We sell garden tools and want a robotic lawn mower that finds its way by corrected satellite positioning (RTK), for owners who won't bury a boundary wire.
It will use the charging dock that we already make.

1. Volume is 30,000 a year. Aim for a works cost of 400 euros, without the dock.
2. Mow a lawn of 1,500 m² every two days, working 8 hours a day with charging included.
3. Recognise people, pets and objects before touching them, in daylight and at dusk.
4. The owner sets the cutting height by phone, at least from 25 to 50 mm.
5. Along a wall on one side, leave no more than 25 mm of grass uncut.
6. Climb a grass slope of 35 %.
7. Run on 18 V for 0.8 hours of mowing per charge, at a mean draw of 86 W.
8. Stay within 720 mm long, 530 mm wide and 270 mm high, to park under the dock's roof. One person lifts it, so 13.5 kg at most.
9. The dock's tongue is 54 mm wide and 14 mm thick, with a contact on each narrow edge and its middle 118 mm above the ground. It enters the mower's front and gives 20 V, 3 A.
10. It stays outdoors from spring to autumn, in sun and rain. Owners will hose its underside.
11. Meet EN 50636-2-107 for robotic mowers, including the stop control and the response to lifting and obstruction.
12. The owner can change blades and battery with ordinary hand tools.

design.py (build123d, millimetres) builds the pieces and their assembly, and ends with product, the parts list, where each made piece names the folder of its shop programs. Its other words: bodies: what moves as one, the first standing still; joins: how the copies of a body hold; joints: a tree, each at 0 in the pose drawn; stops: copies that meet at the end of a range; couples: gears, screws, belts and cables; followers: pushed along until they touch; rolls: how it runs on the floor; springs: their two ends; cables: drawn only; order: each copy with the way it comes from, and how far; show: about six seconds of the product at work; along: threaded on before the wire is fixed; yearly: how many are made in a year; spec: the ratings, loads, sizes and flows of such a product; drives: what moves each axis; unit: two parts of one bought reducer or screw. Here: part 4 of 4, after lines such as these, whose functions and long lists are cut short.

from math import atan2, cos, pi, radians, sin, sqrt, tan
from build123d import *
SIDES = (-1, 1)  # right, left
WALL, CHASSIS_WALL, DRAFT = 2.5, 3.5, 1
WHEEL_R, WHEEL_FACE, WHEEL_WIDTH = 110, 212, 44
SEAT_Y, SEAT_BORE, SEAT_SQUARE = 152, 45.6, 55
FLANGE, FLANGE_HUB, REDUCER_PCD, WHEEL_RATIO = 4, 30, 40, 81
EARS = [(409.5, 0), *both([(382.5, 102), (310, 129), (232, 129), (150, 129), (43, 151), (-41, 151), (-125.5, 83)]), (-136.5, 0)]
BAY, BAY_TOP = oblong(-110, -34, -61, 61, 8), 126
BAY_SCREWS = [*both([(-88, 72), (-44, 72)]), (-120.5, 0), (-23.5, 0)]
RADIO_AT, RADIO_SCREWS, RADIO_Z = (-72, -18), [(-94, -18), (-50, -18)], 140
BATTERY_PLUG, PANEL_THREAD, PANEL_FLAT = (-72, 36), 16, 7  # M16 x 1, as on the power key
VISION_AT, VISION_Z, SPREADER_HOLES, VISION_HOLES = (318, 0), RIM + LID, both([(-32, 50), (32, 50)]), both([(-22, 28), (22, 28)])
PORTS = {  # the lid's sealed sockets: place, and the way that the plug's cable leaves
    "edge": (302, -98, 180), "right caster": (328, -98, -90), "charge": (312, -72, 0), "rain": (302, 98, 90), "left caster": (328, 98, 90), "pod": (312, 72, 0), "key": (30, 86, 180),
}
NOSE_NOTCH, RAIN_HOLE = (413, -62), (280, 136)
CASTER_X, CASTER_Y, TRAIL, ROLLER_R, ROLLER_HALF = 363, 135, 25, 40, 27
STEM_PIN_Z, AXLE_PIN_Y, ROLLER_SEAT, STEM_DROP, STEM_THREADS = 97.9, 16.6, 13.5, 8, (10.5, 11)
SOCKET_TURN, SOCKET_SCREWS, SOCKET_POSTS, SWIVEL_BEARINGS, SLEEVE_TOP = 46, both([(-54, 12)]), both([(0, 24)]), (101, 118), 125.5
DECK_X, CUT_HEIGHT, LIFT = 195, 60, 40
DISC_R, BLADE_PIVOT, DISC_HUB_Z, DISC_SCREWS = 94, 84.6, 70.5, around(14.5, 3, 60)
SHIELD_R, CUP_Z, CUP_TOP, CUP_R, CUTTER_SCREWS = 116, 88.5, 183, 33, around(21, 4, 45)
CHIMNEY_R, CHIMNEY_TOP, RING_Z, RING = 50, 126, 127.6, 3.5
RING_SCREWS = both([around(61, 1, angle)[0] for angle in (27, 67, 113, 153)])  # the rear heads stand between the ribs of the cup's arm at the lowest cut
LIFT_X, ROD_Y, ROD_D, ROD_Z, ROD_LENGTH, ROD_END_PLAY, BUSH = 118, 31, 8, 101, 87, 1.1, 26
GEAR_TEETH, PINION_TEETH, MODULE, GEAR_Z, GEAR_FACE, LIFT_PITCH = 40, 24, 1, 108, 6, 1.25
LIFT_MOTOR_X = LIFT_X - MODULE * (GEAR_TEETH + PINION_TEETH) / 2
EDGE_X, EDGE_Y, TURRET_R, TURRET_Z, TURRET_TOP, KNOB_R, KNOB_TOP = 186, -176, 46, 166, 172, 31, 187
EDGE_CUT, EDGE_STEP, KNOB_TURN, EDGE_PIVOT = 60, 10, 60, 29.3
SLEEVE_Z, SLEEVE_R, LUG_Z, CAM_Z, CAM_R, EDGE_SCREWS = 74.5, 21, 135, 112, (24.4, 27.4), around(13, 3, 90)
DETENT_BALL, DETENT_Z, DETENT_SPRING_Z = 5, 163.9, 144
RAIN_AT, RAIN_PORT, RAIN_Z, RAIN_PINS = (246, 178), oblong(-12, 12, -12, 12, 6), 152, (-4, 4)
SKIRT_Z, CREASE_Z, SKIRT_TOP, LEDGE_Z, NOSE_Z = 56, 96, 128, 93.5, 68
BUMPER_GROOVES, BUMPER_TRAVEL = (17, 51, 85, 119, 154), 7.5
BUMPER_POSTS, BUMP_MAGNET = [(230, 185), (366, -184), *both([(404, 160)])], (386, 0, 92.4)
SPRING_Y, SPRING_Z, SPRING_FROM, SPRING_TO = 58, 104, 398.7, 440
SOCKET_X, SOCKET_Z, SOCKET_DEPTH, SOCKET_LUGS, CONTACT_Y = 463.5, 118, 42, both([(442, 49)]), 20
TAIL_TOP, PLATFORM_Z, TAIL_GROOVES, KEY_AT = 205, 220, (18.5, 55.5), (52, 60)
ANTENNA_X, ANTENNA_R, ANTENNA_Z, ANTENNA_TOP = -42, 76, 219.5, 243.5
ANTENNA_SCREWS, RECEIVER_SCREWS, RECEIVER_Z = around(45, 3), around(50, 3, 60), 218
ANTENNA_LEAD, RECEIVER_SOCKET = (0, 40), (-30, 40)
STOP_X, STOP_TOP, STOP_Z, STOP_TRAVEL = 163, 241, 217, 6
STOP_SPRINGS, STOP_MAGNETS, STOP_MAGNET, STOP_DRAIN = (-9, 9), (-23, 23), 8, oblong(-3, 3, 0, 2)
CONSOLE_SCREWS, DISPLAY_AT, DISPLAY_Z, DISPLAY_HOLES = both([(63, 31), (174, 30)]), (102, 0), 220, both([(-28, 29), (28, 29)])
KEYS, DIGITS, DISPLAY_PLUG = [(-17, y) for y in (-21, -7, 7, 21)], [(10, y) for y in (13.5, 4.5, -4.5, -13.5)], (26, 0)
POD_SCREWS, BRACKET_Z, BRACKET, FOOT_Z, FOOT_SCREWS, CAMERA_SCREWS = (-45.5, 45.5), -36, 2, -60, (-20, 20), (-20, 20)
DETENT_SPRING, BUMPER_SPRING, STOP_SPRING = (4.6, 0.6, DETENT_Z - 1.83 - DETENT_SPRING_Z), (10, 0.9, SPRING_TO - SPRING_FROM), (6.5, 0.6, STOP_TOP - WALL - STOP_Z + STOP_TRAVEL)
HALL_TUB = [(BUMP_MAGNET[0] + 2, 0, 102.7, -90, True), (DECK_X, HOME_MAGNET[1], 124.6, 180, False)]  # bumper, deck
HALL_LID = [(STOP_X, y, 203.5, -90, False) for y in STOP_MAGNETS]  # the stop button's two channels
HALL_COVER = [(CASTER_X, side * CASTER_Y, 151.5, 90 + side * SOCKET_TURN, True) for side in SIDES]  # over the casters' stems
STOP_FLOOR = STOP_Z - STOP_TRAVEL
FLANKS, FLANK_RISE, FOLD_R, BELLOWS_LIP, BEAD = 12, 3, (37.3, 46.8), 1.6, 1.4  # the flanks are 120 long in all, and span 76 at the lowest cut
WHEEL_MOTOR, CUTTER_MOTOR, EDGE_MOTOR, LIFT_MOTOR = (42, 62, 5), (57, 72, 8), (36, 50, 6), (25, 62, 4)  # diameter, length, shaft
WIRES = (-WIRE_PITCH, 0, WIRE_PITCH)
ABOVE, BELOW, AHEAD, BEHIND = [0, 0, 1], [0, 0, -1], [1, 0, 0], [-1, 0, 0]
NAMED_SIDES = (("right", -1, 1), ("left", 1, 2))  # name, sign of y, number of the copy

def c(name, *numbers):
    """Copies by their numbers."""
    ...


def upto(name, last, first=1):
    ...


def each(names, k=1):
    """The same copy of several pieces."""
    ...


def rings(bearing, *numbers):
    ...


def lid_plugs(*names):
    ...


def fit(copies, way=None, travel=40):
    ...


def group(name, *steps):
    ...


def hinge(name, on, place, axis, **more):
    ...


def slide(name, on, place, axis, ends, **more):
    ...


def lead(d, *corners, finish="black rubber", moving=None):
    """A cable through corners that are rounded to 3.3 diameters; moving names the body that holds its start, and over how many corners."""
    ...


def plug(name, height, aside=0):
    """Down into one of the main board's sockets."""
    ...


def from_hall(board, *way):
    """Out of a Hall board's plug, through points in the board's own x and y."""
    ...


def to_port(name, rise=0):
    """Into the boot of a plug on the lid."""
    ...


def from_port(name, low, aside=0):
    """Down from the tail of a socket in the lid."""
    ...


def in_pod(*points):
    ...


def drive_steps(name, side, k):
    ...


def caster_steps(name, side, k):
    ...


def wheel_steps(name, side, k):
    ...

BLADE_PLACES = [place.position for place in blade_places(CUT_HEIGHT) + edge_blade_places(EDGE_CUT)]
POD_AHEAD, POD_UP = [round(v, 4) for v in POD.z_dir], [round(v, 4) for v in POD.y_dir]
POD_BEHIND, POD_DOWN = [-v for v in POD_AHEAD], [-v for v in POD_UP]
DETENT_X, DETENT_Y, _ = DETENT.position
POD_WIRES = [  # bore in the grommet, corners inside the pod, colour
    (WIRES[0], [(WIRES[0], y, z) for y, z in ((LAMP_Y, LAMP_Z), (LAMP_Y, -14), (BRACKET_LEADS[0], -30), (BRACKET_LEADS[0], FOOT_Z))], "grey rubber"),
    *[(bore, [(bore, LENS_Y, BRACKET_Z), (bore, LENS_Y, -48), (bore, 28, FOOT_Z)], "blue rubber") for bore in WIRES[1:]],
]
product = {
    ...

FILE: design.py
    "joins": [
        *[join for name, side, k in NAMED_SIDES for join in (
            *[[f"Wheel bearing outer ring-{n}", f"Drive flange-{k}", "press"] for n in (k, k + 2)],
            *[[f"Swivel bearing outer ring-{n}", f"Caster socket-{k}", "press"] for n in (k, k + 2)],
            *[[f"Swivel bearing inner ring-{n}", f"Swivel sleeve-{k}", "press"] for n in (k, k + 2)],
            *[[f"Stem pin-{n}", f"{name.capitalize()} stem-1", "press"] for n in (k, k + 2)],
            [f"Roller bearing outer ring-{2 * k - 1}", f"Roller half-{k + 2}", "press"],
            [*c("Roller bearing outer ring", 2 * k), *c("Roller half", k), "press"],
            [*c("Roller half", k, k + 2), "weld"],
            [*each("Roller cap, Roller half", k), "snap"],
            [f"Lift magnet-{k}", f"{name.capitalize()} stem-1", "glue"],
            [*each("Wheel seal, Drive flange", k), "press"],
            [*each("Tread, Wheel centre", k), "overmould"],
            [*each("Hub cap, Wheel centre", k), "snap"],
            [f"Guide rod-{k}", "Tub-1", "press"],
            [f"Rain probe-{k}", "Top cover-1", "press"],
            [f"Keeper-{k}", "Console-1", "glue"],
            [f"Stop magnet-{k}", "Stop button-1", "glue"],
        )],
        *[[f"Grommet-{k}", f"{wall}-1", "press"] for k, wall in enumerate(["Lid", "Antenna base"], 1)],
        *[[f"Blade insert-{k}", f"{disc}-1", "press"] for k, disc in enumerate(["Main disc"] * 3 + ["Edge disc"] * 2, 1)],  # the knurled inserts are melted in
        *[[*each(pair), "press"] for pair in (
            "Breather, Lid", "Lift bearing inner ring, Lead screw", "Lift gear, Lead screw", "Lift pinion, Lift motor shaft", "Cutter seal, Motor cup",
            "Edge seal, Edge sleeve", "Wire grommet, Pod back")],
        *[[*each(pair), "snap"] for pair in ("Antenna cap, Antenna base", "Hatch, Top cover")],
        *[[*each(pair), "glue"] for pair in ("Panel, Console", "Pod window, Pod front", "Home magnet, Motor cup", "Bump magnet, Bumper")],
        [*each("Lamp lens, Pod front"), "glue"],  # its rim and the heads of its screws are bedded in sealant
    ],
    "joints": [
        *[joint for name, side, k in NAMED_SIDES for joint in (
            hinge(f"{name} wheel", "frame", (0, side * WHEEL_FACE, WHEEL_R), (0, 1, 0)),
            hinge(f"{name} rotor", "frame", (0, side * (SEAT_Y - 48), WHEEL_R), (0, 1, 0)),
            hinge(f"{name} swivel", "frame", (CASTER_X, side * CASTER_Y, SWIVEL_BEARINGS[0]), ABOVE, holds_by="load"),
            slide(f"{name} stem", f"{name} swivel", (CASTER_X, side * CASTER_Y, SLEEVE_TOP), BELOW, (0, STEM_DROP), holds_by="load", lifted=True),
            hinge(f"{name} roller", f"{name} stem", (CASTER_X - TRAIL, side * CASTER_Y, ROLLER_R), (0, 1, 0)),
        )],
        slide("deck", "frame", (LIFT_X, ROD_Y, CUP_TOP), BELOW, (0, LIFT)),
        hinge("lift screw", "frame", (LIFT_X, 0, GEAR_Z), ABOVE),
        hinge("lift pinion", "frame", (LIFT_MOTOR_X, 0, GEAR_Z), ABOVE),
        hinge("main disc", "deck", (DECK_X, 0, DISC_HUB_Z), ABOVE),
        hinge("knob", "frame", (EDGE_X, EDGE_Y, TURRET_TOP), ABOVE, range=[-KNOB_TURN, KNOB_TURN], holds_by=each("Detent ball, Knob")),
        slide("detent", "frame", (DETENT_X, DETENT_Y, DETENT_Z), BELOW, (0, 1)),
        slide("edge slide", "frame", (EDGE_X, EDGE_Y, LUG_Z), ABOVE, (-EDGE_STEP, EDGE_STEP)),
        hinge("edge disc", "edge slide", (EDGE_X, EDGE_Y, EDGE_CUT), ABOVE),
        *[hinge(f"blade {k}", "main disc" if k < 4 else "edge disc", place, ABOVE, slack=True) for k, place in enumerate(BLADE_PLACES, 1)],
        slide("bumper", "frame", (*BUMPER_POSTS[2], SKIRT_TOP), BEHIND, (0, BUMPER_TRAVEL)),
        slide("stop button", "frame", (STOP_X, 0, STOP_TOP), BELOW, (0, STOP_TRAVEL)),
    ],
    "stops": [
        *[stop for name, side, k in NAMED_SIDES for stop in (
            {"joint": f"{name} stem", "at": 0, "between": each("Stem washer, Swivel bearing inner ring", k)},
            {"joint": f"{name} stem", "at": STEM_DROP, "between": each("Stem nut, Swivel sleeve", k)})],
        {"joint": "deck", "at": 0, "between": each("Motor cup, Lift tower")},
        {"joint": "deck", "at": LIFT, "between": each("Motor cup, Tub")},
        *[{"joint": "knob", "at": way * KNOB_TURN, "between": each("Knob, Edge guide")} for way in (-1, 1)],
        {"joint": "bumper", "at": 0, "between": each("Bumper, Top cover")},
        {"joint": "bumper", "at": BUMPER_TRAVEL, "between": each("Bumper, Tub")},
        {"joint": "stop button", "at": 0, "between": each("Stop button, Keeper")},
        {"joint": "stop button", "at": STOP_TRAVEL, "between": each("Stop button, Console")},
    ],
    "couples": [
        *[{"follows": f"{name} rotor", "drive": f"{name} wheel", "ratio": WHEEL_RATIO, "between": each("Wheel rotor, Reducer carrier", k), "unit": True} for name, side, k in NAMED_SIDES],
        {"follows": "lift screw", "drive": "deck", "ratio": 360 / LIFT_PITCH, "between": each("Lead screw, Lift nut")},
        {"follows": "lift pinion", "drive": "lift screw", "ratio": -GEAR_TEETH / PINION_TEETH, "between": each("Lift pinion, Lift gear")},
    ],
    "followers": [
        {"joint": "edge slide", "between": each("Edge sleeve, Edge cam"), "toward": -1},
        {"joint": "detent", "between": each("Detent ball, Knob"), "toward": -1},
    ],
    "springs": [
        {"copy": "Detent spring-1", "from": ["frame", [DETENT_X, DETENT_Y, DETENT_SPRING_Z]], "to": ["detent", [DETENT_X, DETENT_Y, DETENT_SPRING_Z + DETENT_SPRING[2]]]},
        *[{"copy": f"Bumper spring-{k}", "from": ["frame", [SPRING_FROM, y, SPRING_Z]], "to": ["bumper", [SPRING_TO, y, SPRING_Z]]} for k, y in enumerate((SPRING_Y, -SPRING_Y), 1)],
        *[{"copy": f"Stop spring-{k}", "from": ["frame", [STOP_X, y, STOP_FLOOR]], "to": ["stop button", [STOP_X, y, STOP_TOP - WALL]]} for k, y in enumerate(STOP_SPRINGS, 1)],
        {"copy": "Bellows-1", "from": ["frame", [DECK_X, 0, RING_Z]], "to": ["deck", [DECK_X, 0, CUP_Z - BELLOWS_LIP]]},
    ],
    "drives": [
        *[{"joint": f"{name} wheel", "by": each("Wheel stator, Wheel rotor", k), "rated": 3.5, "peak": 7, "speed": 240} for name, side, k in NAMED_SIDES],
        {"joint": "deck", "by": each("Lift motor, Lift motor shaft"), "rated": 80, "peak": 200, "speed": 3},
        {"joint": "main disc", "by": each("Cutter stator, Cutter rotor"), "rated": 0.23, "peak": 0.45, "speed": 16200},
        {"joint": "edge disc", "by": each("Edge stator, Edge rotor"), "rated": 0.07, "peak": 0.14, "speed": 21000},
    ],
    "rolls": {"along": AHEAD, "wheels": [wheel for name, side, k in NAMED_SIDES for wheel in ([f"{name} wheel", f"Tread-{k}"], [f"{name} roller", f"Roller half-{k}"])]},
    # Rails: battery 18 V (21 V full), 15 A fuse; motor rail 18 V 11 A, behind a switch that both stop channels and a latch must hold on; 5 V 3 A, switched by
    # the power key; 3.3 V 0.5 A; charge 20 V 3 A, 5 A fuse, boosted to 21 V. The controller shares the 11 A out among the motors.
    # Each brushless motor has its own three-phase bridge and one eight-core cable (three phases, Hall supply, three Hall signals):
    # wheels 1.7 A (3.5 peak), main cutter 4.5 A (8 peak), edge cutter 1.7 A (3.5 peak). The lift motor has an H-bridge, 0.5 A, and a pulse input.
    # 5 V feeds the vision computer (which feeds the camera), receiver, radio, lamp, display, sounder and six Hall boards: bumper, two casters, deck home and
    # the stop button's two channels. 3.3 V feeds the controller and the inertial sensor. The rain probes go to an input of the controller.
    # The sounder stands on the main board, and warns for 2 s before the blades start
    "cables": [
        lead(5, (*BATTERY_PLUG, BAY_TOP + 9), (*BATTERY_PLUG, 152), (30, 36, 152), (74, 100, 124), (236, 100, 124), *plug("battery", 132), finish="red rubber"),
        *[lead(5, (0, side * 42, WHEEL_R), (0, side * 18, WHEEL_R), (38, side * 30, 126), (78, side * 92, 113), (232, side * 92, 113), *plug(f"{name} wheel", 136)) for name, side, k in NAMED_SIDES],
        lead(5, (DECK_X - 9, 0, CUP_Z + 3 + CUTTER_MOTOR[1]), (DECK_X - 9, 0, 187.5), (249, 4, 187.5), (249, 8, 150), *plug("cutter", 130), moving=("deck", 2)),
        lead(3.5, (EDGE_X, EDGE_Y, SLEEVE_Z + 3 + EDGE_MOTOR[1]), (EDGE_X, EDGE_Y, 156), (230, EDGE_Y, 156), (231, -146, 158), (240, -112, 179), *to_port("edge"), moving=("edge slide", 1)),
        lead(3.5, *from_port("edge", 136), (345, -50, 136), (296, -30, 130), *plug("edge", 130)),
        lead(3, (LIFT_MOTOR_X, -12.5, 174), (LIFT_MOTOR_X, -45, 174), (94, -62, 140), (112, -100, 122), (280, -100, 122), *plug("lift", 126)),
        lead(3, (*RADIO_AT, RADIO_Z + 6), (*RADIO_AT, 166), (50, -55, 150), (95, -106, 130), (300, -106, 130), *plug("radio", 130), finish="grey rubber"),
        lead(3, *[(ANTENNA_X + x, y, z) for (x, y), z in ((RECEIVER_SOCKET, RECEIVER_Z + 6), (RECEIVER_SOCKET, 236), (ANTENNA_LEAD, 236), (ANTENNA_LEAD, 170))],
             (50, 55, 150), (92, 106, 143), (286, 106, 143), *plug("antenna", 138), finish="grey rubber"),
        lead(2.5, (KEY_AT[0] - PANEL_THREAD / 2, KEY_AT[1], 210), (22, KEY_AT[1], 210), (22, 84, 198), (-50, 86, 198), (-50, 86, 179), *to_port("key"), finish="grey rubber"),
        lead(2.5, *from_port("key", 137), (88, 100, 137), (294, 100, 137), *plug("key", 134), finish="grey rubber"),
        lead(3, (DISPLAY_AT[0] + DISPLAY_PLUG[0], 0, DISPLAY_Z), (DISPLAY_AT[0] + DISPLAY_PLUG[0], 0, 210), (141, 0, 200), (141, 0, 187), (148, 56, 187), (156, 62, 148), (178, 106, 131), (312, 106, 131), *plug("console", 131), finish="grey rubber"),
        *[lead(1.6, *from_hall(board, (0, -15), (side * 21, -15)), (145, side * 2, 188.5 + side), (153 + side, 56, 188.5 + side), (161 + side, 62, 148), (183, 108, 125 + side), (324, 108, 125 + side), *plug(name, 124), finish="yellow rubber") for board, side, name in zip(HALL_LID, SIDES, ("stop A", "stop B"))],
        lead(1.6, *from_hall(HALL_TUB[0], (0, -11), (20, -11)), (374, 20, 124), *plug("bumper", 124), finish="yellow rubber"),
        lead(1.6, *from_hall(HALL_TUB[1], (0, -13)), *plug("deck", 127.7), finish="yellow rubber"),
        *[cable for board, (name, side, k) in zip(HALL_COVER, NAMED_SIDES) for cable in (
            lead(2, *from_hall(board, (0, -14), (side * 24, -14)), (374, side * 113, 166), (345, side * 134, 170), *to_port(f"{name} caster"), finish="yellow rubber"),
            lead(2, *from_port(f"{name} caster", 141), (300, side * 36, 141), *plug(f"{name} caster", 141), finish="yellow rubber"))],
        # The pod's three wires lie in a loop that lets the hood be lifted off before they are unplugged
        *[lead(2, *in_pod(*start, (y, 0.8 * y - 10.6, FOOT_Z)), *[(x, across, 163.2 - 0.8 * y) for x, across in ((372, -45), (386, -45), (386, 72))], *to_port("pod", -0.8 * y), finish=colour) for y, start, colour in POD_WIRES],
        *[lead(2, *from_port("pod", 139, y), *[(PORTS["pod"][0] + y, 16, z) for z in (139, VISION_Z - 12)], finish="blue rubber") for y in WIRES[1:]],
        lead(2, *from_port("pod", 135, WIRES[0]), (296, 0, 135), *plug("lamp", 135), finish="grey rubber"),
        lead(4, *[(VISION_AT[0], -16, z) for z in (VISION_Z - 12, 131)], (378, -30, 128), (356, -76, 128), *plug("vision", 128), finish="blue rubber"),
        *[cable for side, colour in zip(SIDES, ("red rubber", "black rubber")) for cable in (
            lead(2, (420.3, side * CONTACT_Y, SOCKET_Z + 2.7), (420.3, side * CONTACT_Y, 132 + 2 * side), *[(NOSE_NOTCH[0], NOSE_NOTCH[1] + 1.4 * side, z) for z in (132 + 2 * side, 162 + side)], *to_port("charge", side), finish=colour),
            lead(2, *from_port("charge", 137 - 1.2 * side, 1.2 * side), (386, -40, 137 - 1.2 * side), *plug("charge", 131 - 1.2 * side, -2 * side), finish=colour))],
        *[cable for x in RAIN_PINS for cable in (
            lead(2, *[(RAIN_AT[0] + x, RAIN_AT[1], z) for z in (RAIN_Z - 6, 133)], *[(RAIN_HOLE[0] + x / 2, RAIN_HOLE[1], z) for z in (133, 179 - x / 4)], *to_port("rain", -x / 4), finish="white rubber"),
            lead(2, *from_port("rain", 140 + x / 4, x / 4), (284, 44, 140 + x / 4), *plug("rain", 130 + x / 4, x / 4), finish="white rubber"))],
    ],
    "order": [
        fit(c("Tub")), fit(c("Battery plug"), BELOW, 90), fit(c("Panel nut"), ABOVE),
        *[step for side in NAMED_SIDES for step in drive_steps(*side)],
        fit(each("Main board, Radio module") + upto("Hall board", 2), ABOVE, 60), fit(upto("Main board screw", 6) + upto("Hall screw", 4) + upto("Radio screw", 2), ABOVE, 60),
        # deck and lift
        fit(c("Bellows"), ABOVE, 80), fit(c("Bellows ring"), ABOVE), fit(upto("Ring screw", len(RING_SCREWS)), ABOVE, 45), fit(c("Guide rod", 1, 2), ABOVE, 60),
        group("deck", fit(c("Motor cup")), fit(c("Cutter seal"), BELOW), fit(c("Home magnet"), BELOW, 100), fit(upto("Cutter O-ring", 4), ABOVE, 110), fit(each("Cutter stator, Cutter rotor"), ABOVE, 120), fit(c("Lift nut"), BELOW, 120),
              fit(c("Lift nut screw", 1, 2), BELOW, 120), fit(c("Lead screw"), BELOW, 125), fit(c("Lift gear"), BELOW, 50), fit(rings("Lift bearing"), BELOW)),
        fit(["@deck"], ABOVE, 125),
        group("tower", fit(c("Lift tower")), fit(each("Lift motor, Lift motor shaft"), ABOVE, 90), fit(c("Lift motor screw", 1, 2), BELOW), fit(c("Lift pinion"), BELOW)),
        fit(["@tower"], ABOVE, 90), fit(upto("Tower screw", 4), ABOVE, 90), fit(c("Deck shield"), BELOW), fit(upto("Cutter screw", 4), BELOW, 45),
        # console and lid
        fit(c("Lid seal"), ABOVE),
        group("stop button", fit(c("Stop button")), fit(c("Stop magnet", 1, 2), BELOW)),
        group("console", fit(c("Console")), fit(c("Display board"), BELOW), fit(upto("Display screw", 4), BELOW), fit(c("Panel"), ABOVE), fit(c("Stop spring", 1, 2), ABOVE), fit(["@stop button"], ABOVE), fit(c("Keeper", 1), (0, -1, 0)), fit(c("Keeper", 2), (0, 1, 0))),
        group("vision", fit(c("Heat spreader")), fit(each("Vision computer, Spreader gasket"), BELOW), fit(upto("Vision screw", 4), BELOW)),
        group("lid", fit(c("Lid")), fit(each("Grommet, Breather") + upto("Lid socket", len(PORTS)) + c("Hall board", 3, 4), ABOVE, 60), fit(upto("Socket nut", len(PORTS)), BELOW), fit(upto("Hall screw", 8, 5), ABOVE),
              fit(c("Console gasket"), ABOVE), fit(["@console"], ABOVE), fit(upto("Console screw", 4), BELOW, 65), fit(["@vision"], ABOVE, 100), fit(upto("Spreader screw", 4), ABOVE, 95)),
        fit(["@lid"], ABOVE, 70), fit(upto("Lid screw", len(EARS)), ABOVE, 100),
        *[step for side in NAMED_SIDES for step in caster_steps(*side)],
        # top cover with edge cutter and nose socket
        group("edge motor", fit(c("Edge sleeve")), fit(c("Edge seal"), BELOW), fit(each("Edge stator, Edge rotor"), ABOVE, 110), fit(upto("Edge stator screw", 3), BELOW)),
        group("edge unit", fit(c("Edge guide")), fit(c("Edge cam"), ABOVE, 60), fit(["@edge motor"], ABOVE, 135), fit(c("Detent spring"), ABOVE), fit(c("Detent ball"), ABOVE)),
        group("nose socket", fit(c("Nose socket")), fit(c("Contact", 1, 2), AHEAD, 45), fit(c("Contact screw", 1, 2), AHEAD, 55), fit(c("Contact nut", 1, 2), BEHIND)),
        group("top cover", fit(c("Top cover")), fit(c("Rain probe", 1, 2), ABOVE, 80), fit(c("Knob"), BELOW, 100), fit(["@edge unit"], BELOW, 90), fit(upto("Guide screw", 3), BELOW, 110), fit(["@nose socket"], BELOW, 50), fit(c("Nose screw", 1, 2), BELOW, 50)),
        fit(["@top cover"], ABOVE, 210), fit(upto("Cover screw", 6) + c("Hall board", 5, 6), ABOVE, 120), fit(upto("Hall screw", 12, 9) + c("Hatch"), ABOVE, 100),
        fit(lid_plugs("edge", "charge", "rain", "right caster", "left caster"), ABOVE, 90),
        # camera pod and hood
        group("camera", fit(c("Camera bracket")), fit(c("Stereo camera"), POD_AHEAD), fit(c("Camera screw", 1, 2), POD_BEHIND, 50)),
        group("pod", fit(c("Pod back")), fit(c("Wire grommet"), POD_DOWN), fit(c("Pod gasket"), POD_AHEAD), fit(["@camera"], POD_AHEAD, 50), fit(c("Pod front"), POD_AHEAD, 60), fit(c("Pod screw", 1, 2), POD_AHEAD, 70), fit(c("Pod window"), POD_AHEAD),
              fit(c("Lamp board"), POD_AHEAD), fit(c("Lamp lens"), POD_AHEAD), fit(c("Lamp screw", 1, 2), POD_AHEAD)),
        group("hood", fit(c("Hood")), fit(["@pod"], ABOVE, 70), fit(c("Foot screw", 1, 2), POD_DOWN, 60)),
        fit(lid_plugs("pod"), ABOVE, 90), fit(["@hood"], ABOVE, 110), fit(upto("Hood screw", 5), BELOW, 160),
        # wheels, skirts and cutters
        *[step for side in NAMED_SIDES for step in wheel_steps(*side)],
        fit(c("Guard"), BELOW, 175), fit(upto("Guard screw", 3), BELOW, 185), fit(c("Bumper spring", 1, 2), AHEAD, 80),
        group("bumper", fit(c("Bumper")), fit(c("Bump magnet"), ABOVE, 45)),
        fit(["@bumper"], BELOW, 135), fit(upto("Bumper washer", 4), BELOW, 130), fit(upto("Bumper screw", 4), BELOW, 145),
        group("edge shield", fit(c("Edge shield")), fit(c("Finger strip"), (0, -1, 0)), fit(upto("Strip screw", 3), (0, -1, 0))),
        fit(["@edge shield"], BELOW, 80), fit(upto("Edge motor screw", 3), BELOW, 90),
        group("edge disc", fit(c("Edge disc")), fit(c("Blade insert", 4, 5), ABOVE), fit(c("Blade", 4), AHEAD), fit(c("Blade", 5), BEHIND), fit(c("Blade screw", 4, 5), BELOW)),
        fit(["@edge disc"], BELOW, 70), fit(c("Edge disc screw"), BELOW, 65), fit(c("Edge comb"), BELOW, 80), fit(upto("Comb screw", 4), BELOW, 85),
        group("main disc", fit(c("Main disc")), fit(c("Disc hub") + upto("Blade insert", 3), ABOVE), fit(upto("Disc screw", 3), BELOW), fit(upto("Blade", 3), BELOW), fit(upto("Blade screw", 3), BELOW)),
        fit(["@main disc"], BELOW, 90), fit(c("Hub screw"), BELOW, 90),
        # tail, antenna and battery
        group("tail cover", fit(c("Tail cover")), fit(c("Power key"), ABOVE), fit(c("Panel nut", 2), BELOW, 80)),
        fit(lid_plugs("key"), ABOVE, 90), fit(["@tail cover"], ABOVE, 100), fit(c("Antenna base"), ABOVE, 50), fit(upto("Sealing washer", 3) + c("Grommet", 2), ABOVE, 50), fit(upto("Antenna screw", 3), ABOVE, 60), fit(c("Receiver"), ABOVE), fit(upto("Receiver screw", 3), ABOVE),
        fit(c("Antenna O-ring"), ABOVE), fit(c("Antenna cap"), ABOVE), fit(each("Left fender, Right fender"), ABOVE, 80), fit(upto("Fender screw", 4), ABOVE, 90),
        fit(c("Rear guard"), BEHIND), fit(c("Rear screw", 1, 2), BEHIND), fit(c("Battery"), BELOW, 130),
        group("battery cover", fit(c("Battery cover")), fit(c("Battery gasket"), ABOVE)),
        fit(["@battery cover"], BELOW, 70), fit(upto("Battery screw", len(BAY_SCREWS)), BELOW, 80),
    ],
    "show": [
        {"move": {"deck": 25, "knob": KNOB_TURN}, "seconds": 1.5},
        {"light": True, "seconds": 0.3},
        {"move": {"roll": 500, "main disc": -3600, "edge disc": -4320}, "seconds": 3, "steady": True},
        {"move": {"bumper": BUMPER_TRAVEL}, "seconds": 0.3},
        {"move": {"roll": 350, "bumper": 0, "right swivel": 180, "left swivel": 180, "main disc": -5040, "edge disc": -6120}, "seconds": 1.2},
        {"move": {"stop button": STOP_TRAVEL}, "seconds": 0.3},
    ],
    "spec": {"size": [646, None, None], "grams": 12000, "volts": 18, "watts": 86, "run_hours": 0.8},
}
